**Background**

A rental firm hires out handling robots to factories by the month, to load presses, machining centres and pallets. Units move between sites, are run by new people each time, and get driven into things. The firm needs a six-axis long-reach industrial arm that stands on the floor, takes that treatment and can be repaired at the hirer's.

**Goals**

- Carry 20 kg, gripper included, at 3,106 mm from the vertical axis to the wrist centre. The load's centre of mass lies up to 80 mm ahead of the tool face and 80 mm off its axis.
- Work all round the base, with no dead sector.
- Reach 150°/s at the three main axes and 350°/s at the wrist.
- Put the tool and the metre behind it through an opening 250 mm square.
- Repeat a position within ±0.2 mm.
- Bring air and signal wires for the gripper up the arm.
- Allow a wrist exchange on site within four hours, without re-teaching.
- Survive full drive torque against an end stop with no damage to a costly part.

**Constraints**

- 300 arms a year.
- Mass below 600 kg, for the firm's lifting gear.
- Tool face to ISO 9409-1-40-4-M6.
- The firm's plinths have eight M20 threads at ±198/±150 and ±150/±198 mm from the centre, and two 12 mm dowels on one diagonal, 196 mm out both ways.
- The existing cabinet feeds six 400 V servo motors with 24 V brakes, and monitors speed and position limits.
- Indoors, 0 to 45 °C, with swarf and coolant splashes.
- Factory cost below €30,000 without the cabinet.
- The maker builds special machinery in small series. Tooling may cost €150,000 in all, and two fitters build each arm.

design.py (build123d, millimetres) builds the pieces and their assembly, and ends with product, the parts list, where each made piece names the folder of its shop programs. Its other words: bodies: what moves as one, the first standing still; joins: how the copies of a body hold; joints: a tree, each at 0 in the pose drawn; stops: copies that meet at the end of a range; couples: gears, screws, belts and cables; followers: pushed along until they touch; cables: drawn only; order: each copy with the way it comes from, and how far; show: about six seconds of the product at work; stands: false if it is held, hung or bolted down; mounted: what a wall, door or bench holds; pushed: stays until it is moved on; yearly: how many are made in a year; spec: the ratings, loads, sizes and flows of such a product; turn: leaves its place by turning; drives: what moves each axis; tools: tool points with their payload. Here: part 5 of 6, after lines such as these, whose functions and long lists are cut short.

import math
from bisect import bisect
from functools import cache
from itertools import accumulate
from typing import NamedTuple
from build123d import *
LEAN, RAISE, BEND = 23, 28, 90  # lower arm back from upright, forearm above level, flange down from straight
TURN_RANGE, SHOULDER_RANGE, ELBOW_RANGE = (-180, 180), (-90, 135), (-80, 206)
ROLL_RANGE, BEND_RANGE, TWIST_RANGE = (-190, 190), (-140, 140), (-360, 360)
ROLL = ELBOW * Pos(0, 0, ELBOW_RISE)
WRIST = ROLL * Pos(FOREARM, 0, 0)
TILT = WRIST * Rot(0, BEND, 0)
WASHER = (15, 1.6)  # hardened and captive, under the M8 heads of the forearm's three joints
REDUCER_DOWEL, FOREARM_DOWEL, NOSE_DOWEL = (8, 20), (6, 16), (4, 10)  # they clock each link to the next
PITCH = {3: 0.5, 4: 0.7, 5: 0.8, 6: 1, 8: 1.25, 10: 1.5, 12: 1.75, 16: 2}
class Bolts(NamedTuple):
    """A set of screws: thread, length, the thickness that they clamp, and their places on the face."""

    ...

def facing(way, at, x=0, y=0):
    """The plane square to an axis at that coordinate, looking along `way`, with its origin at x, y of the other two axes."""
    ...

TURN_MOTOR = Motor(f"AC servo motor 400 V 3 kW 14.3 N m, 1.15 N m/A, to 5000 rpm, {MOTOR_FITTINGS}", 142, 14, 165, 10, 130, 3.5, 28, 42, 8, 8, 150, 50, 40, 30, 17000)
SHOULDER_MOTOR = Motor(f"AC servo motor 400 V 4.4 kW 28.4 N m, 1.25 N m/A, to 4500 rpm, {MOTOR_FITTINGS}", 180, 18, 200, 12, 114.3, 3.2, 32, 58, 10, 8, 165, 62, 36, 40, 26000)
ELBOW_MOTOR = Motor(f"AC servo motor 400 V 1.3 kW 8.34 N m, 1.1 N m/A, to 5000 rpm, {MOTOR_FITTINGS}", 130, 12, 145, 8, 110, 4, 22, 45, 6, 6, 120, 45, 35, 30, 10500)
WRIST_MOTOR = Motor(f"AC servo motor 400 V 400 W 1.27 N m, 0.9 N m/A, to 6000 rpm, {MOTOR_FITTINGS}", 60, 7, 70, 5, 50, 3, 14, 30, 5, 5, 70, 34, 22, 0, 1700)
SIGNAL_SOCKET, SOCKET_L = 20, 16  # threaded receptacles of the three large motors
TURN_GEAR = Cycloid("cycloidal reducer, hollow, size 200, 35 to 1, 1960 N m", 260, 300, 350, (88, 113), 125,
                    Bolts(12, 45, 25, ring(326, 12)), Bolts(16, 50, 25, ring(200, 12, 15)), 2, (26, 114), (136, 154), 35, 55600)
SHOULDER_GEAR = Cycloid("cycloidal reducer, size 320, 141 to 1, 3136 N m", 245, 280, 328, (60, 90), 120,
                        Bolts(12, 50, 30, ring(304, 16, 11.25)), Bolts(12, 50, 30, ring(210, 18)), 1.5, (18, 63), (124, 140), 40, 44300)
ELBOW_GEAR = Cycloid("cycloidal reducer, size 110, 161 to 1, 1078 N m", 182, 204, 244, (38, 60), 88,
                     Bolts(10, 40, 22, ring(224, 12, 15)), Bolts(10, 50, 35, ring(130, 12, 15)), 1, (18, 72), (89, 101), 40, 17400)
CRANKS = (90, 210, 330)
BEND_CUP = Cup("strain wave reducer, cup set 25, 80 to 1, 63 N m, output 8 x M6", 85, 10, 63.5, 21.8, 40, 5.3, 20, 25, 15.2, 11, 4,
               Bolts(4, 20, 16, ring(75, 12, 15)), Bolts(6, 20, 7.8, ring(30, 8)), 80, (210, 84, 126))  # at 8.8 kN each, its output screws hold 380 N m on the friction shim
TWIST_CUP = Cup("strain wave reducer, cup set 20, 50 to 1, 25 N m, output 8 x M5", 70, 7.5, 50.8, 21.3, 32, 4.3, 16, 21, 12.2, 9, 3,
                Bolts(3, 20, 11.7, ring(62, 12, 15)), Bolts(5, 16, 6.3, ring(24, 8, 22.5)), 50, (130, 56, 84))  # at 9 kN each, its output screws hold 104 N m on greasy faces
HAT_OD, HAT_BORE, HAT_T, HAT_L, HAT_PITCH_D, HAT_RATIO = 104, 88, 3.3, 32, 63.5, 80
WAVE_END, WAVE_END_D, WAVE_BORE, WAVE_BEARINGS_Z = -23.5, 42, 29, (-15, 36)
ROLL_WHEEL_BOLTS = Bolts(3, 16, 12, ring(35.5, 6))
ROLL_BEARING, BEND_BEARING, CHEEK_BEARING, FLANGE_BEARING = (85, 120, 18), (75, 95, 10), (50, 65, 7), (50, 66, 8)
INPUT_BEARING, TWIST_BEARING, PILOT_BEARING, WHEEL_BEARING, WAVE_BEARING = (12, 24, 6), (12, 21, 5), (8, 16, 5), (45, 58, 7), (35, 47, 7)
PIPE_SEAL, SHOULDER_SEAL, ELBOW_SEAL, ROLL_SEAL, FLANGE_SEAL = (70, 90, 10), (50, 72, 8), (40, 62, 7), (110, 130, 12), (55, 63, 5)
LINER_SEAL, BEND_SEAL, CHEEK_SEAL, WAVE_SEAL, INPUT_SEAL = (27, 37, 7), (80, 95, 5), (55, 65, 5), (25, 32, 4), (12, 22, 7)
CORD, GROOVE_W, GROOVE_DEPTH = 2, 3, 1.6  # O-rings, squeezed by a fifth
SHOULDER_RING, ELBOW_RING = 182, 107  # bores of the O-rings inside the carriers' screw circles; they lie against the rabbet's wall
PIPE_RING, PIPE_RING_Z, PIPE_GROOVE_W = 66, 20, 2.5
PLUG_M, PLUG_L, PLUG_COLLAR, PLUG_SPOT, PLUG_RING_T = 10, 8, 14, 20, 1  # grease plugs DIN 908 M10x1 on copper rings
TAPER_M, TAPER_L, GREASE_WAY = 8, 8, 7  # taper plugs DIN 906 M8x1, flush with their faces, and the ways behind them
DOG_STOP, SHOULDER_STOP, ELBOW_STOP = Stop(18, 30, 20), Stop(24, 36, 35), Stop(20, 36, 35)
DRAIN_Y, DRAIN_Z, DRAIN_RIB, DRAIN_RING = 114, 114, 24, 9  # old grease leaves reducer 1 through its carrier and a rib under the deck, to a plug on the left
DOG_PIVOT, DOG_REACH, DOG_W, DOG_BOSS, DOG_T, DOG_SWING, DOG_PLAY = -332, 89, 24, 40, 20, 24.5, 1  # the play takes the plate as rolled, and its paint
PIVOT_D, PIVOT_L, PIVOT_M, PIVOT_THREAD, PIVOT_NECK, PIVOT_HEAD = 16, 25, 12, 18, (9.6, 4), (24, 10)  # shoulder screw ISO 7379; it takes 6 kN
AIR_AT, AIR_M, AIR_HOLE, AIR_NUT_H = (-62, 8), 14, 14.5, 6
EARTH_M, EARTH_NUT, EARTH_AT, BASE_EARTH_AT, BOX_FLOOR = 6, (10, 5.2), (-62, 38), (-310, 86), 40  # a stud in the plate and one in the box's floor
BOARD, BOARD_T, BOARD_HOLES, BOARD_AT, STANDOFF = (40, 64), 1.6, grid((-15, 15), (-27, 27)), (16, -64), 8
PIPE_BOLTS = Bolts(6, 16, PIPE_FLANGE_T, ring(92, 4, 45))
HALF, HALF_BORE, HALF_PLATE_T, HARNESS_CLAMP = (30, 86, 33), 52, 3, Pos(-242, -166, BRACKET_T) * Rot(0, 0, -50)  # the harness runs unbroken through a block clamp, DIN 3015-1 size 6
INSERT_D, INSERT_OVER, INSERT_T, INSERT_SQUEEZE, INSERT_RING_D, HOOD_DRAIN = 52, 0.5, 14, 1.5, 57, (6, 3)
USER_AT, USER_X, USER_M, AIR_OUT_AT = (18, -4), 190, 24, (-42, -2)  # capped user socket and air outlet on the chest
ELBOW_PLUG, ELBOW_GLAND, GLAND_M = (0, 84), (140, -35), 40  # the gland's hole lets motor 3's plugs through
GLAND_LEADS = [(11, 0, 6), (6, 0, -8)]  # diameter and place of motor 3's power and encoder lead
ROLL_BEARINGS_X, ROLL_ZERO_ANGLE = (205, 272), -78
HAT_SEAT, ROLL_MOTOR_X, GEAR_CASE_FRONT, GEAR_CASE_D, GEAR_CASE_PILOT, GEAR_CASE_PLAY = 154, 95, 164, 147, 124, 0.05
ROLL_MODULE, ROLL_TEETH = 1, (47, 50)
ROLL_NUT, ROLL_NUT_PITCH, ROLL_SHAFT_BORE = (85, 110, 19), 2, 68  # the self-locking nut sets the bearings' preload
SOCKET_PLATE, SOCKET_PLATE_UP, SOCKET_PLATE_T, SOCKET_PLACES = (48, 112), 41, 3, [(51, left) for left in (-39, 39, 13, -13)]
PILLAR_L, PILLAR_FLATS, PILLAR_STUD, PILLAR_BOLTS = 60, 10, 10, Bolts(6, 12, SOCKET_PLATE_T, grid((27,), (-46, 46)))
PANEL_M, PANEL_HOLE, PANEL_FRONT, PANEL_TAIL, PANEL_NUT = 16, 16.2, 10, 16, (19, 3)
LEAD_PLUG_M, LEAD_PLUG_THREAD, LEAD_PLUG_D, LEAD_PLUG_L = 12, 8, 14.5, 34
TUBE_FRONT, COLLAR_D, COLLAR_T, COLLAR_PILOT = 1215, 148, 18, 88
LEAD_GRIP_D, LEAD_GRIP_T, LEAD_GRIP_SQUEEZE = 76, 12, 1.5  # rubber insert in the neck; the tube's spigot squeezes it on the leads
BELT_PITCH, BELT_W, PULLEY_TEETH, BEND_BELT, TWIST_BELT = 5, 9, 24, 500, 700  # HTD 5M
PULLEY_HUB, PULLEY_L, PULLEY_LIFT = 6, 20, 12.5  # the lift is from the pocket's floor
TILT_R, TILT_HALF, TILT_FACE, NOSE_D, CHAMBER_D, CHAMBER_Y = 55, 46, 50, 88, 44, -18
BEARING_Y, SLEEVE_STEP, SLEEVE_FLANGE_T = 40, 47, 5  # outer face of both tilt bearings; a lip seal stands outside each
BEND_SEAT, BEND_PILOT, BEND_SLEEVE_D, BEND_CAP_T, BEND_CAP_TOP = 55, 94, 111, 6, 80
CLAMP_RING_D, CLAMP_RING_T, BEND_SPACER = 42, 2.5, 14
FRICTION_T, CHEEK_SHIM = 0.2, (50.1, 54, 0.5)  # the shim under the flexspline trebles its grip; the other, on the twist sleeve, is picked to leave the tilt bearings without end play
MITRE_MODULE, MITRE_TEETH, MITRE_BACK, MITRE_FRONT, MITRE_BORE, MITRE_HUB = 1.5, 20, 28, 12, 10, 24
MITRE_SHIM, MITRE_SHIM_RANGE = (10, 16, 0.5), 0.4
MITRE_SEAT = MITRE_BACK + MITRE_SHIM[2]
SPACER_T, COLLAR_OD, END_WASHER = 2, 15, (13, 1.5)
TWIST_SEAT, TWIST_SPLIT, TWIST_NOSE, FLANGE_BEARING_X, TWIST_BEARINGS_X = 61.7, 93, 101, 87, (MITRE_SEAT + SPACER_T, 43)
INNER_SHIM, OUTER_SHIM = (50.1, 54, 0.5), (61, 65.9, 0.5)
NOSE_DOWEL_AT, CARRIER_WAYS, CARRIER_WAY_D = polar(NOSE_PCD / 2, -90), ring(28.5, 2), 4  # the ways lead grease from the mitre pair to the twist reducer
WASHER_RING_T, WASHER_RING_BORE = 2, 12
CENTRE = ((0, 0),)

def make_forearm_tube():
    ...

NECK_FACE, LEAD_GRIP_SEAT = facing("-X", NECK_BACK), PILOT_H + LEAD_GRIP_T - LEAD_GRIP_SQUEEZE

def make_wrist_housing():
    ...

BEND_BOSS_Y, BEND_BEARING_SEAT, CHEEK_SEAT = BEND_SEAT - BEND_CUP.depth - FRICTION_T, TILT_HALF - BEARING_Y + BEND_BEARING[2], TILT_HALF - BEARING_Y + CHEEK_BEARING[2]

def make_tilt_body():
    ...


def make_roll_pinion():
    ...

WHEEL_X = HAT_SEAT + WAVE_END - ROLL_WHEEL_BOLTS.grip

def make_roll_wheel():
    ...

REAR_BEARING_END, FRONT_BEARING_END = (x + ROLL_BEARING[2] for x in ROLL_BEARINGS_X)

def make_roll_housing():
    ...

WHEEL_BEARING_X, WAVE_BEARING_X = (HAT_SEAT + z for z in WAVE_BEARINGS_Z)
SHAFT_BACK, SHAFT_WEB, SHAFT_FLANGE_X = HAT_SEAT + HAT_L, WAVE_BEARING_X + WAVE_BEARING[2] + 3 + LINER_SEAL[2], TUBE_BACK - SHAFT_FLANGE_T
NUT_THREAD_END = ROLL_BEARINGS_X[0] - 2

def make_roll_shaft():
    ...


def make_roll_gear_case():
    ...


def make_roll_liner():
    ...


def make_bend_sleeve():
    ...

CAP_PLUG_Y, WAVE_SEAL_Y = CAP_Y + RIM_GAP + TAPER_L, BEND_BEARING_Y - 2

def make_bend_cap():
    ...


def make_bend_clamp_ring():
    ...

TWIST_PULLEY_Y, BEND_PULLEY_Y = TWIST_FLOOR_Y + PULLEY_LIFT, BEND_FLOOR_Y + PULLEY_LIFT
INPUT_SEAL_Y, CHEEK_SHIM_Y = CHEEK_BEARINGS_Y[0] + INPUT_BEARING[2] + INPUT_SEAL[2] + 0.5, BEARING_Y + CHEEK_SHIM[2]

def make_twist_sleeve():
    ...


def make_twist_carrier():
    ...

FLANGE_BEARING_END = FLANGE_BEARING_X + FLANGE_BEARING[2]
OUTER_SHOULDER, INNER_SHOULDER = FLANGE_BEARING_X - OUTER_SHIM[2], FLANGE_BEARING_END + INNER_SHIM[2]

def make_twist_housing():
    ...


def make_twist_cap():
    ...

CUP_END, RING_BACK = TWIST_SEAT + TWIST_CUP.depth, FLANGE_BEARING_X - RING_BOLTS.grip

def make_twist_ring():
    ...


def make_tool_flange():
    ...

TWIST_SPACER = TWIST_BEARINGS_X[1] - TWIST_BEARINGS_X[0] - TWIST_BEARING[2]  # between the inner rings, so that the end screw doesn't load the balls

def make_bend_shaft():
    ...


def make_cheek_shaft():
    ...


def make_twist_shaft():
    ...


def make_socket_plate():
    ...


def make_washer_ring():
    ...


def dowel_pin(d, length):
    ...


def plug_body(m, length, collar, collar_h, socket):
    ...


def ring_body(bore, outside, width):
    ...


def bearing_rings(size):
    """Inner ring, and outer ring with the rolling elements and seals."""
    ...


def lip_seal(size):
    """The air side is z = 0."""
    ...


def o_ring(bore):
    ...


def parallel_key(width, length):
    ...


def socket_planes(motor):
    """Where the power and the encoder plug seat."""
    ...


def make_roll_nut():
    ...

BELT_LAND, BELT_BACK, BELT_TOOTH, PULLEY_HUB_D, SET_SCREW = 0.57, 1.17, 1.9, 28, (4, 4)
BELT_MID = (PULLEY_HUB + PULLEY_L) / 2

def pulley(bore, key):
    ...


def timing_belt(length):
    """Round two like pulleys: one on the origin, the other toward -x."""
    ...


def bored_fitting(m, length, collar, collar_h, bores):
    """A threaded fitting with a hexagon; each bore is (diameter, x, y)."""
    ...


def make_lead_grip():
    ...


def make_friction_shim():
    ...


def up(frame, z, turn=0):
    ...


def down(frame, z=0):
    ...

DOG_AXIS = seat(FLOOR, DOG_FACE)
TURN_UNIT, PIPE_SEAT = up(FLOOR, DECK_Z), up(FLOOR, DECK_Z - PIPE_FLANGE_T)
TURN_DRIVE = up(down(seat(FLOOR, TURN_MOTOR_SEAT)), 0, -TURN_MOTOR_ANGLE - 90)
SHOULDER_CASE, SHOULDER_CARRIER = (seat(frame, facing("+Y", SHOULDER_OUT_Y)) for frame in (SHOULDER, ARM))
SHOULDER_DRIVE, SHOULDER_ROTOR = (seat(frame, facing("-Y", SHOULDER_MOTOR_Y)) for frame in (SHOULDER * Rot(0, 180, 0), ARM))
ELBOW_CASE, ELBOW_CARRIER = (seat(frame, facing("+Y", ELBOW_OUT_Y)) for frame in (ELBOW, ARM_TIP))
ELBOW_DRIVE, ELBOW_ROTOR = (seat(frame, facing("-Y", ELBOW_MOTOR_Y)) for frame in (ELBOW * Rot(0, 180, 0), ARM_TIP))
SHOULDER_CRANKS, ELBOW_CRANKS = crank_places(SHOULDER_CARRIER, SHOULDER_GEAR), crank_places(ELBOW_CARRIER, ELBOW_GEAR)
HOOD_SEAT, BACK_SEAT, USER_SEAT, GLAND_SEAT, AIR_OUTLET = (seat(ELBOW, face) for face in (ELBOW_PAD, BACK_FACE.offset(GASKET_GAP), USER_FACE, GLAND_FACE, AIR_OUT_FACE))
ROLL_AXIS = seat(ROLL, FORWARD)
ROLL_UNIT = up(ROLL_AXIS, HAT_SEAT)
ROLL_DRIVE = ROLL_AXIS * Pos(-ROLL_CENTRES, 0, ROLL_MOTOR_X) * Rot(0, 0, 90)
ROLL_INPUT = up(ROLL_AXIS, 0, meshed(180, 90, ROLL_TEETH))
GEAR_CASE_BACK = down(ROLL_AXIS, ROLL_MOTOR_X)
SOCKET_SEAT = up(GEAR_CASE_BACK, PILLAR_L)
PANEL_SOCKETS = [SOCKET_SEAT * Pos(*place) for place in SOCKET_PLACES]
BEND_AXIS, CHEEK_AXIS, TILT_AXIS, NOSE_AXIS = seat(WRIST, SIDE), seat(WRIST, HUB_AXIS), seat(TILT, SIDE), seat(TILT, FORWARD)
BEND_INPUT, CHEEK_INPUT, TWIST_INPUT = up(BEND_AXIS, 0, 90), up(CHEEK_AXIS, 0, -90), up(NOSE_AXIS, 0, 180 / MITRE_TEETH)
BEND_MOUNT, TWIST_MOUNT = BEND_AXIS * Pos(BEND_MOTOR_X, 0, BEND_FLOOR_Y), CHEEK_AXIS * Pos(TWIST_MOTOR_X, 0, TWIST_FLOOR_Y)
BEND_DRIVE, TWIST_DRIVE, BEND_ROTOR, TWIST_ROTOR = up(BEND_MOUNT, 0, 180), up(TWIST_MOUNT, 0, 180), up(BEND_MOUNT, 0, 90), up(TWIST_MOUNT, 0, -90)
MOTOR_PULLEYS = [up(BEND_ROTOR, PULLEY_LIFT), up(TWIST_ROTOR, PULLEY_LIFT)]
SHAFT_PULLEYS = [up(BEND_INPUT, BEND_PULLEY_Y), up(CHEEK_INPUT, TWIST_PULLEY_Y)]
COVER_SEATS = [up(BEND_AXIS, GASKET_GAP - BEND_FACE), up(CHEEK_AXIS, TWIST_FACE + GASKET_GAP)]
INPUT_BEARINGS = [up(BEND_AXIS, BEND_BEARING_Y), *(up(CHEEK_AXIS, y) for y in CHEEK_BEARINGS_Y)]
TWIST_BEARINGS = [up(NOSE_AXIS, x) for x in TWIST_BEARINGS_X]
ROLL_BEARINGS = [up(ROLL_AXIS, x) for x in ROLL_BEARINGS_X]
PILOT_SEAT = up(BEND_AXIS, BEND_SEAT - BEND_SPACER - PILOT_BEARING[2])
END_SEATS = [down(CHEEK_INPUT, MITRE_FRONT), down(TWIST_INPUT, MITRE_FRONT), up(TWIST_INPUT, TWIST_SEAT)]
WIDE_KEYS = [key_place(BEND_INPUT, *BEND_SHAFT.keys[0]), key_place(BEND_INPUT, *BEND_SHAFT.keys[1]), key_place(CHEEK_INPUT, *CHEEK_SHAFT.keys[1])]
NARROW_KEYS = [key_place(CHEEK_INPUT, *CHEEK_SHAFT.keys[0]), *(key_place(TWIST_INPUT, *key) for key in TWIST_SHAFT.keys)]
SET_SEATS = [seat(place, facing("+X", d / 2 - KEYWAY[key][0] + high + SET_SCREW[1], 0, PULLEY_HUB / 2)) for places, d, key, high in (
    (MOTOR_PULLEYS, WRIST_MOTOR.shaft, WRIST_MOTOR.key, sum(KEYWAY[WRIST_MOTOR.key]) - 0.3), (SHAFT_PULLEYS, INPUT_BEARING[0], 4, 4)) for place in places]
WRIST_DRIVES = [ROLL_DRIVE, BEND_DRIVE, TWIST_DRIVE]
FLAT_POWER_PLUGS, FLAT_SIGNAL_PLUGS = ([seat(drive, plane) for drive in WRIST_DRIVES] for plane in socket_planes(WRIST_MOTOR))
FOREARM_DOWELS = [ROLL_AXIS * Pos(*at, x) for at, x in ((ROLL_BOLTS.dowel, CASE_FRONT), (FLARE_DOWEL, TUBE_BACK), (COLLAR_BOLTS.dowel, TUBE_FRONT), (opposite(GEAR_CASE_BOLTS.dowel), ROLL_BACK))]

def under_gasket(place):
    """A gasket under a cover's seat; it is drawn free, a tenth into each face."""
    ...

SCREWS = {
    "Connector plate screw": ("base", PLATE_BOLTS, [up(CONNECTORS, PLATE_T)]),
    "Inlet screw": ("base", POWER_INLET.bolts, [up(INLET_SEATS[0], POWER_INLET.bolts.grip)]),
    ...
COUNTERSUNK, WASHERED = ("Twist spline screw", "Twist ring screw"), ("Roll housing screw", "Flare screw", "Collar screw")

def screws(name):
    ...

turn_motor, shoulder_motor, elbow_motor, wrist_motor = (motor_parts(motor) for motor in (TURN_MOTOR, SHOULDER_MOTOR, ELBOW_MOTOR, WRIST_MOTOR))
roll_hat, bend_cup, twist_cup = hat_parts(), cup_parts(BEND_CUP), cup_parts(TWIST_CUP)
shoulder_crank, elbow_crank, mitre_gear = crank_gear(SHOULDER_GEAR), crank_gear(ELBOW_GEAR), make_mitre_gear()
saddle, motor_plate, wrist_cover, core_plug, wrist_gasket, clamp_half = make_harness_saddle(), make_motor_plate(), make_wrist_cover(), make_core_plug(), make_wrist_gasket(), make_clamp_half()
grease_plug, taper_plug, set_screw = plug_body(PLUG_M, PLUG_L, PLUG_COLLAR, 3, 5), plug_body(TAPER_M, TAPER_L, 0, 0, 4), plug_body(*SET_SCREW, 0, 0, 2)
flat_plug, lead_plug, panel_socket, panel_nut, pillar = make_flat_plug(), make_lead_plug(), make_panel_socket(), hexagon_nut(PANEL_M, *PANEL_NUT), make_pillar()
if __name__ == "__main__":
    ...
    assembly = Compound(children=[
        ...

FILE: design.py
        USER_SEAT * plug_body(USER_M, 12, 38, 26, 0),  # User socket-1
        AIR_OUTLET * bored_fitting(AIR_M, 10, 20, 24, [(7, 0, 0)]),  # Air outlet-1
        GLAND_SEAT * bored_fitting(GLAND_M, 10, 46, 22, GLAND_LEADS),  # Cable gland-1
        *[up(place, -FOREARM_DOWEL[1] / 2) * dowel_pin(*FOREARM_DOWEL) for place in FOREARM_DOWELS],  # Forearm dowel
        ROLL_AXIS * make_roll_housing(),  # Roll housing-1
        *[place * bearing_rings(ROLL_BEARING)[0] for place in ROLL_BEARINGS],  # Roll bearing inner
        *[place * bearing_rings(ROLL_BEARING)[1] for place in ROLL_BEARINGS],  # Roll bearing outer
        down(ROLL_AXIS, FRONT_BEARING_END + 1 + ROLL_SEAL[2]) * lip_seal(ROLL_SEAL),  # Roll seal-1
        ROLL_AXIS * make_roll_shaft(),  # Roll shaft-1
        down(ROLL_AXIS, SHAFT_WEB) * lip_seal(LINER_SEAL),  # Liner seal-1
        up(ROLL_AXIS, ROLL_BEARINGS_X[0] - ROLL_NUT[2]) * make_roll_nut(),  # Roll locknut-1
        ROLL_AXIS * make_roll_gear_case(),  # Roll gear case-1
        up(ROLL_AXIS, ROLL_MOTOR_X) * make_roll_liner(),  # Roll liner-1
        ROLL_UNIT * roll_hat[0],  # Roll circular spline-1
        ROLL_UNIT * roll_hat[1],  # Roll flexspline-1
        up(ROLL_INPUT, HAT_SEAT) * roll_hat[2],  # Roll wave generator-1
        up(ROLL_AXIS, WHEEL_BEARING_X) * bearing_rings(WHEEL_BEARING)[0],  # Wheel bearing inner-1
        up(ROLL_AXIS, WHEEL_BEARING_X) * bearing_rings(WHEEL_BEARING)[1],  # Wheel bearing outer-1
        up(ROLL_AXIS, WAVE_BEARING_X) * bearing_rings(WAVE_BEARING)[0],  # Wave bearing inner-1
        up(ROLL_AXIS, WAVE_BEARING_X) * bearing_rings(WAVE_BEARING)[1],  # Wave bearing outer-1
        up(ROLL_INPUT, WHEEL_X) * make_roll_wheel(),  # Roll wheel-1
        ROLL_DRIVE * make_roll_pinion(),  # Roll pinion-1
        up(ROLL_DRIVE, GROOVE_DEPTH / 2) * o_ring(WRIST_MOTOR.pilot),  # Roll motor O-ring-1
        *[place * wrist_motor[0] for place in WRIST_DRIVES],  # Wrist stator
        *[place * wrist_motor[1] for place in (ROLL_DRIVE, BEND_ROTOR, TWIST_ROTOR)],  # Wrist rotor
        *[place * wrist_motor[2] for place in WRIST_DRIVES],  # Wrist brake
        *[place * wrist_motor[3] for place in WRIST_DRIVES],  # Wrist encoder
        *[place * flat_plug for place in FLAT_POWER_PLUGS],  # Wrist power plug
        *[place * flat_plug for place in FLAT_SIGNAL_PLUGS],  # Wrist encoder plug
        *[GEAR_CASE_BACK * Pos(*place) * pillar for place in PILLAR_BOLTS.places],  # Pillar
        SOCKET_SEAT * make_socket_plate(),  # Socket plate-1
        *[place * panel_socket for place in PANEL_SOCKETS[::2]],  # Power socket
        *[place * panel_socket for place in PANEL_SOCKETS[1::2]],  # Encoder socket
        *[up(place, SOCKET_PLATE_T) * panel_nut for place in PANEL_SOCKETS],  # Socket nut
        *[up(place, PANEL_FRONT) * lead_plug for place in PANEL_SOCKETS[::2]],  # Power lead plug
        *[up(place, PANEL_FRONT) * lead_plug for place in PANEL_SOCKETS[1::2]],  # Encoder lead plug
        ROLL * make_forearm_tube(),  # Forearm tube-1
        WRIST * make_wrist_housing(),  # Wrist housing-1
        up(ROLL_AXIS, TUBE_FRONT + LEAD_GRIP_SEAT - LEAD_GRIP_T) * make_lead_grip(),  # Lead grip-1
        *[place * wrist_cover for place in COVER_SEATS],  # Wrist cover
        *[under_gasket(place) * wrist_gasket for place in COVER_SEATS],  # Wrist gasket
        *[place * motor_plate for place in (BEND_MOUNT, TWIST_MOUNT)],  # Motor plate
        *[place * pulley(WRIST_MOTOR.shaft, WRIST_MOTOR.key) for place in MOTOR_PULLEYS],  # Motor pulley
        *[place * pulley(INPUT_BEARING[0], 4) for place in SHAFT_PULLEYS],  # Shaft pulley
        *[place * set_screw for place in SET_SEATS],  # Set screw
        up(BEND_AXIS, BEND_PULLEY_Y + BELT_MID) * timing_belt(BEND_BELT),  # Bend belt-1
        up(CHEEK_AXIS, TWIST_PULLEY_Y + BELT_MID) * timing_belt(TWIST_BELT),  # Twist belt-1
        BEND_AXIS * make_bend_sleeve(),  # Bend sleeve-1
        BEND_AXIS * make_bend_cap(),  # Bend cap-1
        up(BEND_AXIS, BEND_SEAT) * bend_cup[0],  # Bend circular spline-1
        up(TILT_AXIS, BEND_SEAT) * bend_cup[1],  # Bend flexspline-1
        up(TILT_AXIS, BEND_BOSS_Y) * make_friction_shim(),  # Friction shim-1
        up(BEND_INPUT, BEND_SEAT) * bend_cup[2],  # Bend wave generator-1
        BEND_INPUT * make_bend_shaft(),  # Bend shaft-1
        up(BEND_AXIS, BEND_SEAT - BEND_SPACER) * ring_body(PILOT_BEARING[0] + 0.1, 12, BEND_SPACER),  # Bend spacer-1
        TILT_AXIS * make_bend_clamp_ring(),  # Bend clamp ring-1
        PILOT_SEAT * bearing_rings(PILOT_BEARING)[0],  # Pilot bearing inner-1
        PILOT_SEAT * bearing_rings(PILOT_BEARING)[1],  # Pilot bearing outer-1
        up(BEND_AXIS, BEARING_Y - BEND_BEARING[2]) * bearing_rings(BEND_BEARING)[0],  # Bend bearing inner-1
        up(BEND_AXIS, BEARING_Y - BEND_BEARING[2]) * bearing_rings(BEND_BEARING)[1],  # Bend bearing outer-1
        up(CHEEK_AXIS, BEARING_Y - CHEEK_BEARING[2]) * bearing_rings(CHEEK_BEARING)[0],  # Cheek bearing inner-1
        up(CHEEK_AXIS, BEARING_Y - CHEEK_BEARING[2]) * bearing_rings(CHEEK_BEARING)[1],  # Cheek bearing outer-1
        up(CHEEK_AXIS, BEARING_Y) * ring_body(*CHEEK_SHIM),  # Cheek shim-1
        down(BEND_AXIS, TILT_HALF) * lip_seal(BEND_SEAL),  # Bend seal-1
        down(CHEEK_AXIS, TILT_HALF) * lip_seal(CHEEK_SEAL),  # Cheek seal-1
        down(BEND_AXIS, WAVE_SEAL_Y) * lip_seal(WAVE_SEAL),  # Wave seal-1
        down(CHEEK_AXIS, INPUT_SEAL_Y) * lip_seal(INPUT_SEAL),  # Input seal-1
        *[place * bearing_rings(INPUT_BEARING)[0] for place in INPUT_BEARINGS],  # Input bearing inner
        *[place * bearing_rings(INPUT_BEARING)[1] for place in INPUT_BEARINGS],  # Input bearing outer
        *[place * ring_body(INPUT_BEARING[0] + 0.1, COLLAR_OD, SPACER_T) for place in (*(up(at, -SPACER_T) for at in SHAFT_PULLEYS), up(NOSE_AXIS, MITRE_SEAT))],  # Spacer ring
        *[place * parallel_key(4, 12) for place in WIDE_KEYS],  # Key 4
        *[place * parallel_key(3, 10) for place in NARROW_KEYS],  # Key 3
        CHEEK_AXIS * make_twist_sleeve(),  # Twist sleeve-1
        CHEEK_INPUT * make_cheek_shaft(),  # Cheek shaft-1
        *[place * mitre_gear for place in (CHEEK_INPUT, TWIST_INPUT)],  # Mitre gear
        *[up(place, MITRE_BACK) * ring_body(*MITRE_SHIM) for place in (CHEEK_INPUT, TWIST_INPUT)],  # Mitre shim
        *[place * ring_body(3.2, *END_WASHER) for place in END_SEATS],  # End washer
        TILT * make_tilt_body(),  # Tilt body-1
        NOSE_AXIS * make_twist_carrier(),  # Twist carrier-1
        *[place * bearing_rings(TWIST_BEARING)[0] for place in TWIST_BEARINGS],  # Twist bearing inner
        *[place * bearing_rings(TWIST_BEARING)[1] for place in TWIST_BEARINGS],  # Twist bearing outer
        TWIST_INPUT * make_twist_shaft(),  # Twist shaft-1
        up(TWIST_BEARINGS[0], TWIST_BEARING[2]) * ring_body(TWIST_BEARING[0] + 0.1, COLLAR_OD - 0.5, TWIST_SPACER),  # Twist spacer-1
        down(NOSE_AXIS, TWIST_SEAT) * twist_cup[0],  # Twist circular spline-1
        down(NOSE_AXIS, TWIST_SEAT) * twist_cup[1],  # Twist flexspline-1
        down(TWIST_INPUT, TWIST_SEAT) * twist_cup[2],  # Twist wave generator-1
        NOSE_AXIS * make_twist_housing(),  # Twist housing-1
        NOSE_AXIS * Pos(*NOSE_DOWEL_AT, TILT_FACE - NOSE_DOWEL[1] / 2) * dowel_pin(*NOSE_DOWEL),  # Nose dowel-1
        NOSE_AXIS * make_twist_cap(),  # Twist cap-1
        up(NOSE_AXIS, CUP_END - TWIST_CUP.boss_t - WASHER_RING_T) * make_washer_ring(),  # Washer ring-1
        NOSE_AXIS * make_twist_ring(),  # Twist ring-1
        up(NOSE_AXIS, FLANGE_BEARING_X) * bearing_rings(FLANGE_BEARING)[0],  # Flange bearing inner-1
        up(NOSE_AXIS, FLANGE_BEARING_X) * bearing_rings(FLANGE_BEARING)[1],  # Flange bearing outer-1
        up(NOSE_AXIS, FLANGE_BEARING_END) * ring_body(*INNER_SHIM),  # Inner shim-1
        up(NOSE_AXIS, OUTER_SHOULDER) * ring_body(*OUTER_SHIM),  # Outer shim-1
        down(NOSE_AXIS, TWIST_NOSE) * lip_seal(FLANGE_SEAL),  # Flange seal-1
        NOSE_AXIS * make_tool_flange(),  # Tool flange-1
        *screws("Connector plate screw"),  # Connector plate screw
        *screws("Inlet screw"),  # Inlet screw
        *screws("Encoder inlet screw"),  # Encoder inlet screw
        *screws("Board screw"),  # Board screw
        *screws("Battery screw"),  # Battery screw
        *screws("Battery cover screw"),  # Battery cover screw
        *screws("Earth screw"),  # Earth screw
        *screws("Base earth screw"),  # Base earth screw
        *screws("Dog pin screw"),  # Dog pin screw
        *screws("Turn carrier screw"),  # Turn carrier screw
        *screws("Pipe screw"),  # Pipe screw
        *screws("Turn case screw"),  # Turn case screw
        *screws("Turn motor screw"),  # Turn motor screw
        *screws("Turn pinion screw"),  # Turn pinion screw
        *screws("Bracket screw"),  # Bracket screw
        *screws("Clamp screw"),  # Clamp screw
        *screws("Stop pin screw"),  # Stop pin screw
        *screws("Shoulder case screw"),  # Shoulder case screw
        *screws("Shoulder motor screw"),  # Shoulder motor screw
        *screws("Shoulder gear screw"),  # Shoulder gear screw
        *screws("Shoulder carrier screw"),  # Shoulder carrier screw
        *screws("Lower plate screw"),  # Lower plate screw
        *screws("Upper plate screw"),  # Upper plate screw
        *screws("Saddle screw"),  # Saddle screw
        *screws("Elbow carrier screw"),  # Elbow carrier screw
        *screws("Elbow stop pin screw"),  # Elbow stop pin screw
        *screws("Elbow case screw"),  # Elbow case screw
        *screws("Elbow motor screw"),  # Elbow motor screw
        *screws("Elbow gear screw"),  # Elbow gear screw
        *screws("Guide screw"),  # Guide screw
        *screws("Clip screw"),  # Clip screw
        *screws("Hood screw"),  # Hood screw
        *screws("Back cover screw"),  # Back cover screw
        *screws("Roll housing screw"),  # Roll housing screw
        *screws("Gear case screw"),  # Gear case screw
        *screws("Roll unit screw"),  # Roll unit screw
        *screws("Socket plate screw"),  # Socket plate screw
        *screws("Roll motor screw"),  # Roll motor screw
        *screws("Roll pinion screw"),  # Roll pinion screw
        *screws("Roll wheel screw"),  # Roll wheel screw
        *screws("Roll output screw"),  # Roll output screw
        *screws("Flare screw"),  # Flare screw
        *screws("Collar screw"),  # Collar screw
        *screws("Bend sleeve screw"),  # Bend sleeve screw
        *screws("Bend spline screw"),  # Bend spline screw
        *screws("Twist sleeve screw"),  # Twist sleeve screw
        *screws("Bend motor screw"),  # Bend motor screw
        *screws("Twist motor screw"),  # Twist motor screw
        *screws("Bend plate screw"),  # Bend plate screw
        *screws("Twist plate screw"),  # Twist plate screw
        *screws("Bend cover screw"),  # Bend cover screw
        *screws("Twist cover screw"),  # Twist cover screw
        *screws("Bend boss screw"),  # Bend boss screw
        *screws("Nose screw"),  # Nose screw
        *screws("Twist cap screw"),  # Twist cap screw
        *screws("Twist spline screw"),  # Twist spline screw
        *screws("Twist ring screw"),  # Twist ring screw
        *screws("Twist boss screw"),  # Twist boss screw
        *screws("Cheek end screw"),  # Cheek end screw
        *screws("Mitre end screw"),  # Mitre end screw
        *screws("Wave end screw"),  # Wave end screw
    ])


# ================================================================ the product
BLUE, BLACK, BLACK_PLASTIC = "#1c6bc0 paint", "black paint", "black plastic"
# The foundry heat-treats the A356 castings to T6 before they are machined.
GREY_IRON, DUCTILE, CAST_ALU, ALU, SHEET, C45, ALLOY, GEAR_STEEL = "cast iron", "ductile iron", "aluminium A356", "aluminium 6061-T6", "mild steel S235", "steel C45", "alloy steel 42CrMo4", "case-hardening steel 16MnCr5"
NITRILE = "rubber NBR"
MADE = {
    "Base": (GREY_IRON, BLUE), "Turning head": (DUCTILE, BLUE), "Lower arm": (DUCTILE, BLUE), "Elbow housing": (CAST_ALU, BLUE), "Forearm tube": (CAST_ALU, BLUE),
    "Wrist housing": (CAST_ALU, BLUE), "Wrist cover": (CAST_ALU, BLUE), "Tilt body": (CAST_ALU, BLUE),
    "Turn pinion": (GEAR_STEEL, "steel"), "Shoulder input gear": (GEAR_STEEL, "steel"), "Elbow input gear": (GEAR_STEEL, "steel"), "Roll pinion": (GEAR_STEEL, "steel"), "Roll wheel": (GEAR_STEEL, "steel"),
    "Cable pipe": (ALU, "dark grey anodised aluminium"), "Stop pin": (ALLOY, BLUE), "Roll housing": (ALU, BLUE), "Roll shaft": (DUCTILE, BLUE), "Roll gear case": (ALU, "aluminium"), "Roll liner": (ALU, "dark grey anodised aluminium"),
    "Bend sleeve": (C45, "steel"), "Bend cap": (ALU, "aluminium"), "Bend clamp ring": (C45, "steel"), "Twist sleeve": (C45, "steel"), "Twist carrier": (C45, "steel"), "Twist housing": (ALU, BLUE), "Twist cap": (ALU, BLUE),
    "Twist ring": (ALLOY, "steel"), "Tool flange": (ALLOY, "#8a7a3c zinc steel"), "Bend shaft": (ALLOY, "steel"), "Cheek shaft": (ALLOY, "steel"), "Twist shaft": (ALLOY, "steel"), "Washer ring": (C45, "steel"),
    "Connector plate": (SHEET, BLUE), "Back cover": (SHEET, BLUE), "Lower harness plate": (SHEET, BLACK), "Upper harness plate": (SHEET, BLACK), "Harness bracket": (SHEET, BLACK),
    "Harness saddle": ("stainless steel 304", "stainless steel"), "Motor plate": (SHEET, "zinc steel"), "Harness hood": ("ABS", BLACK_PLASTIC), "Battery cover": ("ABS", "#1c6bc0 plastic"), "Battery board": ("FR4", "green plastic"),
    "Stop dog": (C45, BLUE), "Dog pin": (ALLOY, BLUE), "Harness guide": (SHEET, BLACK), "Elbow stop pin": (ALLOY, BLUE), "Socket plate": (SHEET, "zinc steel"),
    "Connector gasket": (NITRILE, "black rubber"), "Back gasket": (NITRILE, "black rubber"), "Wrist gasket": (NITRILE, "black rubber"),
}


def xyz(frame, x=0, y=0, z=0):
    return [round(v, 4) for v in (frame * Pos(x, y, z)).position]


def axis(frame, sign=1):
    return [round(sign * v, 7) for v in frame.z_axis.direction]


def thread(d, pitch, start, end, male=False):
    return {"male": male, "d": d, "pitch": pitch, "from": list(start), "to": list(end)}


def threads(plane, bolts, depth=None):
    return [thread(bolts.m, PITCH[bolts.m], xyz(plane.location, *at), xyz(plane.location, *at, -(depth or bolts.drilled))) for at in bolts.places]


def bought(name, grams, finish="steel", material="steel", **more):
    return {"bought": name, "finish": finish, "material": material, "grams": round(grams, 1), **more}


def motor_pieces(name, motor):
    sockets = [[thread(d, 1.5, xyz(plane.location), xyz(plane.location, z=SOCKET_L), True)] if motor is not WRIST_MOTOR else [] for plane, d in zip(socket_planes(motor), (motor.socket, SIGNAL_SOCKET))]
    return {f"{name} stator": bought(motor.name, 0.58 * motor.grams, BLACK, threads=sockets[0]),
            f"{name} rotor": bought(motor.name, 0.24 * motor.grams, threads=threads(facing("+Z", motor.shaft_l), Bolts(motor.end_m, 0, 0, CENTRE), 2.5 * motor.end_m)),
            f"{name} brake": bought(motor.name, 0.15 * motor.grams, BLACK), f"{name} encoder": bought(motor.name, 0.03 * motor.grams, BLACK_PLASTIC, threads=sockets[1])}


def cycloid_pieces(name, gear, inputs, count):
    tapped_holes = [hole for bolts in (gear.carrier_bolts, *[PIPE_BOLTS] * (gear is TURN_GEAR)) for hole in threads(facing("-Z", 0), bolts)]
    return {f"{name} reducer case": bought(gear.name, 0.42 * gear.grams, BLUE), f"{name} reducer carrier": bought(gear.name, 0.49 * gear.grams, threads=tapped_holes),
            f"{name} {inputs}": bought(gear.name, 0.09 * gear.grams / count)}


def cup_pieces(name, cup):
    return {f"{name} {part}": bought(cup.name, grams) for part, grams in zip(("circular spline", "flexspline", "wave generator"), cup.grams)}


def bearing_pieces(name, sold_as, grams=None):
    return {f"{name} bearing {part}": bought(sold_as, share * grams) if grams else {"bought": sold_as} for part, share in (("inner", 0.4), ("outer", 0.6))}


def seal_piece(size, grams, compound="NBR"):
    return bought("rotary shaft seal {} x {} x {}, {}".format(*size, compound), grams, "black rubber", f"rubber {compound}")


def plug_piece(d, rating, grams):
    return bought(f"circular {rating}, keyed, M{d}", grams, BLACK, "aluminium", threads=[thread(d, 1.5, (0, 0, 0), (0, 0, SOCKET_L))])


def lead_connector(name, rating):
    socket_threads = [thread(PANEL_M, 1.5, (0, 0, 0), (0, 0, PANEL_FRONT), True), thread(LEAD_PLUG_M, 1, (0, 0, PANEL_FRONT), (0, 0, PANEL_FRONT - LEAD_PLUG_THREAD - 2))]
    return {f"{name} socket": bought(f"rear-mounted M12 panel socket, {rating}", 20, "brass", "brass", threads=socket_threads),
            f"{name} lead plug": bought(f"moulded M12 plug, {rating}", 14, BLACK_PLASTIC, "brass", threads=[thread(LEAD_PLUG_M, 1, (0, 0, 0), (0, 0, -LEAD_PLUG_THREAD), True)])}


def screw_piece(name, bolts):
    finish, size = SCREW_FINISH.get(name.removesuffix(" screw"), "blackened steel"), f"M{bolts.m}x{bolts.length}"
    if name in WASHERED:
        return bought(f"socket cap screw {size} 12.9 with captive hardened washer", 8 + 0.34 * bolts.length, finish, threads=[thread(bolts.m, PITCH[bolts.m], (0, 0, -WASHER[1]), (0, 0, -bolts.length), True)])
    return {"bought": f"{'ISO10642' if name in COUNTERSUNK else 'ISO4762'} {size}", "finish": finish}


def pulley_piece(bore):
    hub = facing("+X", PULLEY_HUB_D / 2, 0, PULLEY_HUB / 2)
    return bought(f"timing pulley HTD {PULLEY_TEETH}-5M-09, bore {bore} with keyway", 45, "aluminium", "aluminium", threads=threads(hub, Bolts(SET_SCREW[0], 0, 0, CENTRE), (PULLEY_HUB_D - bore) / 2 - 1.8))


HAT_NAME = f"strain wave reducer, hat set 25 with hollow wave generator, {HAT_RATIO} to 1, 63 N m"

SCREW_FINISH = {**dict.fromkeys(["Connector plate", "Battery cover", "Shoulder carrier", "Elbow carrier", "Elbow case", "Back cover", "Roll housing", "Flare", "Collar", "Bend cover", "Twist cover"], BLUE),
                **dict.fromkeys(["Lower plate", "Upper plate", "Saddle", "Earth", "Base earth", "Inlet", "Encoder inlet"], "zinc steel")}
BOUGHT = {
    **motor_pieces("Turn", TURN_MOTOR), **motor_pieces("Shoulder", SHOULDER_MOTOR), **motor_pieces("Elbow", ELBOW_MOTOR), **motor_pieces("Wrist", WRIST_MOTOR),
    **cycloid_pieces("Turn", TURN_GEAR, "centre gear", 1), **cycloid_pieces("Shoulder", SHOULDER_GEAR, "crank", len(CRANKS)), **cycloid_pieces("Elbow", ELBOW_GEAR, "crank", len(CRANKS)),
    **cup_pieces("Bend", BEND_CUP), **cup_pieces("Twist", TWIST_CUP),
    "Roll circular spline": bought(HAT_NAME, 190), "Roll flexspline": bought(HAT_NAME, 110),
    "Roll wave generator": bought(HAT_NAME, 400, threads=threads(facing("-Z", WAVE_END), ROLL_WHEEL_BOLTS, ROLL_WHEEL_BOLTS.thread)),
    **bearing_pieces("Wheel", "open thin section ball bearing 6809, 45 x 58 x 7", 40), **bearing_pieces("Wave", "open thin section ball bearing 6807, 35 x 47 x 7", 29),
    **bearing_pieces("Roll", "angular contact ball bearing 7917, 85 x 120 x 18", 540), **bearing_pieces("Bend", "thin section ball bearing 6815-2RS, 75 x 95 x 10", 150),
    **bearing_pieces("Cheek", "thin section ball bearing 6810-2RS, 50 x 65 x 7", 52), **bearing_pieces("Flange", "crossed roller bearing 50 x 66 x 8", 80),
    **bearing_pieces("Input", "sealed ball bearing 6901-2RS, 12 x 24 x 6", 11), **bearing_pieces("Twist", "BEARING 6801"), **bearing_pieces("Pilot", "BEARING 688"),
    "Pipe seal": seal_piece(PIPE_SEAL, 36), "Shoulder seal": seal_piece(SHOULDER_SEAL, 26, "FKM"), "Elbow seal": seal_piece(ELBOW_SEAL, 20, "FKM"), "Roll seal": seal_piece(ROLL_SEAL, 66), "Flange seal": seal_piece(FLANGE_SEAL, 6),
    "Liner seal": seal_piece(LINER_SEAL, 6), "Bend seal": seal_piece(BEND_SEAL, 15), "Cheek seal": seal_piece(CHEEK_SEAL, 7), "Wave seal": seal_piece(WAVE_SEAL, 2, "FKM"), "Input seal": seal_piece(INPUT_SEAL, 3, "FKM"),
    **{f"{name} dowel": {"bought": "ISO2338 {}x{}".format(*size)} for name, size in (("Reducer", REDUCER_DOWEL), ("Forearm", FOREARM_DOWEL), ("Nose", NOSE_DOWEL))},
    **{f"{name} O-ring": {"bought": f"ORING {bore}x{CORD}"} for name, bore in (
        ("Turn", TURN_GEAR.body), ("Shoulder", SHOULDER_GEAR.body), ("Elbow", ELBOW_GEAR.body), ("Turn motor", TURN_MOTOR.pilot), ("Pipe", PIPE_RING), ("Shoulder carrier", SHOULDER_RING), ("Elbow carrier", ELBOW_RING),
        ("Drain", DRAIN_RING), ("Roll motor", WRIST_MOTOR.pilot))},
    # A bonded seal is a steel ring with a nitrile lip, drawn as one
    "Shoulder screw seal": bought("bonded seal M8, 8.7 x 14 x 1, nitrile", 0.6, "zinc steel"), "Elbow screw seal": bought("bonded seal M6, 6.7 x 11 x 1, nitrile", 0.4, "zinc steel"),
    "Plug ring": bought("flat sealing ring DIN 7603 10 x 14 x 1, copper", 0.6, "copper", "copper"), "Earth nut": {"bought": f"ISO4032 M{EARTH_M}", "finish": "zinc steel"},
    "Cheek shim": bought("shim ring for a bearing's inner ring, 50 x 54 x 0.5", 1.3), "Friction shim": bought("diamond-coated friction shim for a strain wave cup set of size 25", 1.1),
    "Inner shim": bought("precision shim ring 50 x 54 x 0.5, in steps of 0.01", 1.3), "Outer shim": bought("precision shim ring 61 x 66 x 0.5, in steps of 0.01", 1.9),
    "Mitre shim": bought("shim ring {} x {} x {}, steel, DIN 988".format(*MITRE_SHIM), 0.5),
    "Harness clip": bought("rubber-lined cable clamp DIN 3016, 48 x 15, M6", 30, BLACK), "Lead grip": bought("slit rubber cable insert 76 x 12, for two leads of 7 and two of 5", 62, "black rubber", "rubber"),
    "Hood insert": bought(f"slit nitrile cable insert {INSERT_D} x {INSERT_T}, for ten leads of 5 to 11", 32, "black rubber", NITRILE),
    "Roll locknut": bought("self-locking slotted locknut GUK M85x2", 520, threads=[thread(ROLL_NUT[0], ROLL_NUT_PITCH, (0, 0, 0), (0, 0, ROLL_NUT[2]))]),
    "Motor pulley": pulley_piece(WRIST_MOTOR.shaft), "Shaft pulley": pulley_piece(INPUT_BEARING[0]),
    **{f"{name} belt": bought(f"timing belt HTD {length}-5M-09", 0.036 * length, "black rubber", "rubber CR") for name, length in (("Bend", BEND_BELT), ("Twist", TWIST_BELT))},
    "Mitre gear": bought(f"hardened mitre gear, module {MITRE_MODULE}, {MITRE_TEETH} teeth, bore {MITRE_BORE} with keyway", 52),
    "Key 4": bought("parallel key DIN 6885 A 4 x 4 x 12", 1.4), "Key 3": bought("parallel key DIN 6885 A 3 x 3 x 10", 0.7), "Set screw": {"bought": "ISO4026 M{}x{}".format(*SET_SCREW)},
    "Spacer ring": bought("spacer ring 12 x 15 x 2", 1), "Bend spacer": bought("spacer sleeve 8 x 12 x 14", 6.8), "Twist spacer": bought(f"spacer sleeve 12 x 14.5 x {TWIST_SPACER:g}", 3), "End washer": bought("large washer 3.2 x 13 x 1.5", 1.5),
    **{name: bought("polyurethane sleeve {} x {} x {}, 90 Shore A".format(*stop), grams, "#1c6bc0 rubber", "rubber")
       for name, stop, grams in (("Dog pad", DOG_STOP, 11), ("Stop pad", SHOULDER_STOP, 24), ("Elbow stop pad", ELBOW_STOP, 30))},
    "Dog pivot": bought(f"shoulder screw {PIVOT_D} x {PIVOT_L}, M{PIVOT_M}, ISO 7379, 12.9", 85, BLUE, threads=[thread(PIVOT_M, PITCH[PIVOT_M], (0, 0, -PIVOT_NECK[1]), (0, 0, -PIVOT_THREAD), True)]),
    "Core plug": bought("cup plug DIN 443, 63 x 8", 68, BLUE),
    "Taper plug": bought("taper screw plug DIN 906 M8x1", 2.5, "zinc steel", threads=[thread(TAPER_M, 1, (0, 0, 0), (0, 0, -TAPER_L), True)]),  # its taper is drawn straight
    "Grease plug": bought("screw plug DIN 908 M10x1", 7, BLUE, threads=[thread(PLUG_M, 1, (0, 0, 0), (0, 0, -PLUG_L), True)]),
    "Power plug": plug_piece(TURN_MOTOR.socket, "motor plug, 6 poles, 630 V 46 A", 110), "Shoulder plug": plug_piece(SHOULDER_MOTOR.socket, "motor plug, 6 poles, 630 V 75 A", 230),
    "Encoder plug": plug_piece(SIGNAL_SOCKET, "encoder plug, 10 poles", 40),
    "Wrist power plug": bought("right-angle motor plug with latches, keyed, 6 poles, 630 V 5 A", 6, BLACK_PLASTIC, "PA6"),
    "Wrist encoder plug": bought("right-angle encoder plug with latches, keyed, 9 poles", 6, BLACK_PLASTIC, "PA6"),
    **lead_connector("Power", "M-coded, 6 poles, 630 V 8 A"), **lead_connector("Encoder", "A-coded, 8 poles, 30 V 2 A"),
    "Socket nut": bought(f"flat panel nut M{PANEL_M}x1.5", 2.8, "brass", "brass", threads=[thread(PANEL_M, 1.5, (0, 0, 0), (0, 0, PANEL_NUT[1]))]),
    "Pillar": bought(f"hexagon spacer pillar M{PILLAR_BOLTS.m} x {PILLAR_L}, male and female", 40, "zinc steel",
                     threads=[thread(PILLAR_BOLTS.m, PITCH[PILLAR_BOLTS.m], (0, 0, 0), (0, 0, -PILLAR_STUD), True), *threads(facing("+Z", PILLAR_L), PILLAR_BOLTS._replace(places=CENTRE))]),
    "Inlet": bought("heavy-duty modular connector, bulkhead housing size 24 B with rear cable clamp, 630 V, 70 A contacts for motors 1 and 2, 40 A for 3, 10 A for the rest, keyed", 380, "dark grey paint", "aluminium"),
    "Encoder inlet": bought("heavy-duty modular connector, bulkhead housing size 10 B with rear cable clamp, 50 V 4 A signal contacts, keyed", 210, "dark grey paint", "aluminium"),
    "Air outlet": bought("self-closing air coupling M14x1.5", 40, BLUE, "brass", threads=[thread(AIR_M, 1.5, (0, 0, 0), (0, 0, -10), True)]),
    "Air fitting nut": bought("bulkhead nut M14x1.5", 8, "brass", "brass", threads=[thread(AIR_M, 1.5, (0, 0, 0), (0, 0, AIR_NUT_H))]),
    "Air fitting": bought("bulkhead air fitting M14x1.5", 28, "brass", "brass", threads=[thread(AIR_M, 1.5, (0, 0, 0), (0, 0, -10), True)]),
    "User socket": bought("circular user socket M24x1.5, 17 poles, with cap", 70, BLACK_PLASTIC, "aluminium", threads=[thread(USER_M, 1.5, (0, 0, 0), (0, 0, -12), True)]),
    "Grommet": bought("push-in rubber grommet for a 12 mm hole, 12 x 8, 4 mm panel", 1, "black rubber", "rubber", flexible=True),
    "Cable gland": bought("split cable gland M40x1.5 for leads with plugs, insert for 11 and 6", 46, BLACK_PLASTIC, "PA6", threads=[thread(GLAND_M, 1.5, (0, 0, 0), (0, 0, -10), True)]),
    "Clamp half": bought(f"half of a block clamp DIN 3015-1, size 6, bore {HALF_BORE}", 36, BLACK_PLASTIC, "PP"), "Clamp plate": bought("cover plate for a block clamp DIN 3015-1, size 6", 58, BLACK),
    "Battery": bought("lithium thionyl chloride primary battery 3.6 V 3.6 Ah in holder, with lead and plug", 34, "white plastic", "ABS"), "Standoff": {"bought": f"STANDOFF M3x{STANDOFF}"},
    **{name: screw_piece(name, bolts) for name, (_, bolts, _) in SCREWS.items()},
}
PIECES = {**{name: {"folder": name.lower().replace(" ", "_"), "material": material, "finish": finish} for name, (material, finish) in MADE.items()}, **BOUGHT}
PIECES["Roll shaft"]["threads"] = [thread(ROLL_NUT[0], ROLL_NUT_PITCH, (0, 0, SHAFT_BACK), (0, 0, NUT_THREAD_END), True)]


def copies(text):
    """'Pin, Key-2 3' names Pin-1, Key-2 and Key-3."""
    items = [item.strip().rpartition("-") if item.rstrip()[-1].isdigit() and "-" in item else (item.strip(), "", "1") for item in text.split(",")]
    return [f"{name}-{k}" for name, _, numbers in items for k in numbers.split()]


def screw_copies(name):
    _, bolts, faces = SCREWS[name]
    return [f"{name}-{k + 1}" for k in range(len(faces) * len(bolts.places))]


BODIES = {
    "base": "Base, Connector plate, Connector gasket, Inlet, Encoder inlet, Air fitting, Air fitting nut, Earth nut-1 2, Standoff-1 2 3 4, Grommet, Battery board, Battery, Battery cover, Cable pipe, Pipe O-ring, Turn reducer carrier, "
            "Dog pivot, Dog pin-1 2, Dog pad-1 2, Drain O-ring, Taper plug, Reducer dowel",
    "dog": "Stop dog",
    "head": "Turning head, Turn reducer case, Turn O-ring, Turn motor O-ring, Pipe seal, Turn stator, Turn brake, Turn encoder, Harness bracket, Clamp half-1 2, Clamp plate, Shoulder reducer case, Shoulder O-ring, Shoulder seal, "
            "Shoulder stator, Shoulder brake, Shoulder encoder, Stop pin-1 2, Stop pad-1 2, Power plug, Shoulder plug, Encoder plug-1 2, Grease plug-1 2, Plug ring-1 2, Reducer dowel-2 4",
    "lower arm": "Lower arm, Shoulder reducer carrier, Elbow reducer carrier, Lower harness plate, Upper harness plate, Harness saddle-1 2, Grease plug-3 4, Plug ring-3 4, Shoulder carrier O-ring, Elbow carrier O-ring, Core plug-1 2, Reducer dowel-3 5",
    "elbow": "Elbow housing, Elbow reducer case, Elbow O-ring, Elbow seal, Elbow stator, Elbow brake, Elbow encoder, Elbow stop pin-1 2, Elbow stop pad-1 2, Power plug-2, Encoder plug-3, Grease plug-5, Plug ring-5, Reducer dowel-6, "
             "Harness guide, Harness clip, Harness hood, Back cover, Back gasket, Air outlet, User socket, Cable gland, Hood insert, Forearm dowel-1 4, "
             "Roll housing, Roll bearing outer-1 2, Roll seal, Roll gear case, Roll liner, Roll flexspline, Wheel bearing outer, Roll motor O-ring, Taper plug-2 3, Wrist stator, Wrist brake, Wrist encoder, "
             "Wrist power plug, Wrist encoder plug, Pillar-1 2, Socket plate, Power socket-1 2, Encoder socket-1 2, Socket nut-1 2 3 4, Power lead plug-1 2, Encoder lead plug-1 2",
    "forearm": "Forearm tube, Roll shaft, Liner seal, Forearm dowel-2 3, Lead grip, Roll bearing inner-1 2, Roll locknut, Roll circular spline, Wave bearing outer, Wrist housing, Wrist cover-1 2, Wrist gasket-1 2, Motor plate-1 2, "
               "Wrist stator-2 3, Wrist brake-2 3, Wrist encoder-2 3, Wrist power plug-2 3, Wrist encoder plug-2 3, Bend belt, Twist belt, Bend sleeve, Bend cap, Wave seal, Taper plug-4, Bend circular spline, Bend bearing inner, Cheek bearing inner, Cheek shim, "
               "Input bearing outer-1 2 3, Input seal, Twist sleeve",
    "tilt body": "Tilt body, Friction shim, Bend flexspline, Bend clamp ring, Pilot bearing outer, Bend bearing outer, Cheek bearing outer, Bend seal, Cheek seal, Taper plug-5 6 7, Nose dowel, "
                 "Twist carrier, Twist bearing outer-1 2, Twist circular spline, Twist housing, Twist cap, Flange bearing outer, Outer shim, Flange seal",
    "flange": "Tool flange, Twist ring, Twist flexspline, Washer ring, Flange bearing inner, Inner shim",
    "turn input": "Turn centre gear", "turn rotor": "Turn rotor, Turn pinion",
    "shoulder rotor": "Shoulder rotor, Shoulder input gear, Shoulder screw seal", "elbow rotor": "Elbow rotor, Elbow input gear, Elbow screw seal",
    **{f"{name.lower()} crank {k}": f"{name} crank-{k}" for name in ("Shoulder", "Elbow") for k in (1, 2, 3)},
    "roll input": "Roll wave generator, Roll wheel, Wheel bearing inner, Wave bearing inner", "roll rotor": "Wrist rotor, Roll pinion",
    "bend input": "Bend shaft, Bend wave generator, Bend spacer, Pilot bearing inner, Input bearing inner, Spacer ring, Key 4-1 2, Shaft pulley, Set screw-3", "bend rotor": "Wrist rotor-2, Motor pulley, Set screw",
    "twist input": "Twist shaft, Twist wave generator, Twist bearing inner-1 2, Twist spacer, Spacer ring-3, Key 3-2 3, Mitre gear-2, Mitre shim-2, End washer-2 3",
    "cheek shaft": "Cheek shaft, Input bearing inner-2 3, Spacer ring-2, Key 4-3, Key 3-1, Mitre gear, Mitre shim, End washer, Shaft pulley-2, Set screw-4", "twist rotor": "Wrist rotor-3, Motor pulley-2, Set screw-2",
}


def hinge(name, on, moves, frame, sign=1, limits=None, pose=0):
    joint = {"name": name, "type": "hinge", "on": on, "moves": moves, "at": xyz(frame), "axis": axis(frame, sign)}
    return {**joint, "range": [end - pose for end in limits]} if limits else joint


JOINTS = [
    hinge("turn", "base", "head", TURN_UNIT, 1, TURN_RANGE), hinge("shoulder", "head", "lower arm", SHOULDER_CASE, 1, SHOULDER_RANGE, -LEAN), hinge("elbow", "lower arm", "elbow", ELBOW_CASE, -1, ELBOW_RANGE, RAISE - LEAN),
    hinge("roll", "elbow", "forearm", ROLL_UNIT, 1, ROLL_RANGE), hinge("bend", "forearm", "tilt body", CHEEK_AXIS, 1, BEND_RANGE, BEND), hinge("twist", "tilt body", "flange", up(NOSE_AXIS, FLANGE_BEARING_X), 1, TWIST_RANGE),
    hinge("dog", "base", "dog", DOG_AXIS, 1, (-DOG_SWING, DOG_SWING)),
    *(hinge(name, on, name, frame, sign) for name, on, frame, sign in [
        ("turn input", "head", up(TURN_UNIT, TURN_GEAR.top), 1), ("turn rotor", "head", TURN_DRIVE, -1), ("shoulder rotor", "head", SHOULDER_DRIVE, -1), ("elbow rotor", "elbow", ELBOW_DRIVE, 1),
        *((f"shoulder crank {k + 1}", "lower arm", up(place, SHOULDER_GEAR.top), 1) for k, place in enumerate(SHOULDER_CRANKS)),
        *((f"elbow crank {k + 1}", "lower arm", up(place, ELBOW_GEAR.top), -1) for k, place in enumerate(ELBOW_CRANKS)),
        ("roll input", "elbow", ROLL_UNIT, 1), ("roll rotor", "elbow", ROLL_DRIVE, 1), ("bend input", "forearm", INPUT_BEARINGS[0], -1), ("bend rotor", "forearm", BEND_DRIVE, -1),
        ("twist input", "tilt body", TWIST_BEARINGS[0], 1), ("cheek shaft", "tilt body", INPUT_BEARINGS[1], 1), ("twist rotor", "forearm", TWIST_DRIVE, 1)]),
]


def couple(follows, drive, between, **how):
    return {"follows": follows, "drive": drive, "between": copies(between), **how}


def cycloid_ratio(gear):
    return 1 + gear.second * gear.teeth[1] // gear.teeth[0]


COUPLES = [
    couple("turn input", "turn", "Turn centre gear, Turn reducer carrier", ratio=-TURN_GEAR.second, unit=True),
    couple("turn rotor", "turn input", "Turn pinion, Turn centre gear", ratio=-TURN_GEAR.teeth[1] / TURN_GEAR.teeth[0]),
    *(couple(f"shoulder crank {k}", "shoulder", f"Shoulder crank-{k}, Shoulder reducer carrier", ratio=-SHOULDER_GEAR.second, unit=True) for k in (1, 2, 3)),
    couple("shoulder rotor", "shoulder", "Shoulder input gear, Shoulder crank", ratio=cycloid_ratio(SHOULDER_GEAR), planet=True),
    *(couple(f"elbow crank {k}", "elbow", f"Elbow crank-{k}, Elbow reducer case", ratio=ELBOW_GEAR.second, unit=True) for k in (1, 2, 3)),
    couple("elbow rotor", "elbow", "Elbow input gear, Elbow crank", ratio=-cycloid_ratio(ELBOW_GEAR), planet=True),
    couple("roll input", "roll", "Roll wave generator, Roll circular spline", ratio=HAT_RATIO + 1, unit=True),
    couple("roll rotor", "roll input", "Roll pinion, Roll wheel", ratio=-ROLL_TEETH[1] / ROLL_TEETH[0]),
    couple("bend input", "bend", "Bend wave generator, Bend flexspline", ratio=-BEND_CUP.ratio, unit=True),
    couple("bend rotor", "bend input", "Motor pulley, Shaft pulley", belt="Bend belt-1"),
    couple("twist input", "twist", "Twist wave generator, Twist flexspline", ratio=-TWIST_CUP.ratio, unit=True),
    couple("cheek shaft", "twist input", "Mitre gear, Mitre gear-2", ratio=-1),
    couple("twist rotor", "cheek shaft", "Motor pulley-2, Shaft pulley-2", belt="Twist belt-1"),
]

# The lip seals and dowels are sold over their bores, and drawn at the bore
PRESSED = [("Standoff-1", "Connector plate"), ("Standoff-2", "Connector plate"), ("Standoff-3", "Connector plate"), ("Standoff-4", "Connector plate"),
           ("Pipe seal", "Turning head"), ("Shoulder seal", "Turning head"), ("Elbow seal", "Elbow housing"), ("Roll seal", "Roll housing"), ("Flange seal", "Twist cap"), ("Roll liner", "Roll gear case"),
           ("Roll bearing outer-1", "Roll housing"), ("Roll bearing outer-2", "Roll housing"), ("Roll bearing inner-2", "Roll shaft"),
           ("Wheel bearing inner", "Roll wave generator"), ("Wave bearing inner", "Roll wave generator"),
           ("Bend bearing outer", "Tilt body"), ("Cheek bearing outer", "Tilt body"),
           ("Liner seal", "Roll shaft"), ("Bend seal", "Tilt body"), ("Cheek seal", "Tilt body"), ("Wave seal", "Bend cap"), ("Input seal", "Twist sleeve"),
           ("Core plug-1", "Lower arm"), ("Core plug-2", "Lower arm"), ("Hood insert", "Elbow housing"),
           *((f"Reducer dowel-{k}", piece) for k, piece in enumerate((f"{name} reducer {part}" for name in ("Turn", "Shoulder", "Elbow") for part in ("carrier", "case")), 1)),
           ("Forearm dowel-1", "Elbow housing"), ("Forearm dowel-2", "Roll shaft"), ("Forearm dowel-3", "Wrist housing"), ("Forearm dowel-4", "Roll housing"), ("Nose dowel", "Tilt body"),
           ("Pilot bearing inner", "Bend shaft"), ("Input bearing outer-1", "Bend cap"), ("Input bearing outer-2", "Twist sleeve"), ("Input bearing outer-3", "Twist sleeve"),
           ("Input bearing inner-1", "Bend shaft"), ("Input bearing inner-2", "Cheek shaft"), ("Input bearing inner-3", "Cheek shaft"),
           ("Twist bearing outer-1", "Twist carrier"), ("Twist bearing outer-2", "Twist carrier"), ("Twist bearing inner-1", "Twist shaft"), ("Twist bearing inner-2", "Twist shaft")]

SNAPPED = [("Grommet", "Connector plate"), *((f"Wrist {plug} plug-{k}", f"Wrist {part}-{k}") for plug, part in (("power", "stator"), ("encoder", "encoder")) for k in (1, 2, 3))]


def first(text):
    return {"put": copies(text)}


def put(text, frame, travel):
    """It comes in along the frame's z, from above if the travel is positive."""
    return {"put": [text] if text[0] == "@" else copies(text), "from": axis(frame, math.copysign(1, travel)), "travel": abs(travel)}


def fix(name, travel=0):
    _, bolts, faces = SCREWS[name]
    return {"put": screw_copies(name), "from": axis(faces[0]), "travel": travel or bolts.length + 30}


def fix_beside(name):
    """Screws round a shank come in from the side."""
    _, bolts, (face,) = SCREWS[name]
    return [{"put": [copy], "path": [axis(face, bolts.length + 10), [a - b for a, b in zip(xyz(face, x, y), xyz(face))]]} for copy, (x, y) in zip(screw_copies(name), bolts.places)]


def group(name, frame, travel, *made_aside):
    return [{"group": name, "steps": list(made_aside)}, put(f"@{name}", frame, travel)]


def motor_copies(name, k=1):
    return ", ".join(f"{name} {part}-{k}" for part in ("stator", "rotor", "brake", "encoder"))


def bearing(name, k=1):
    return f"{name} bearing inner-{k}, {name} bearing outer-{k}"
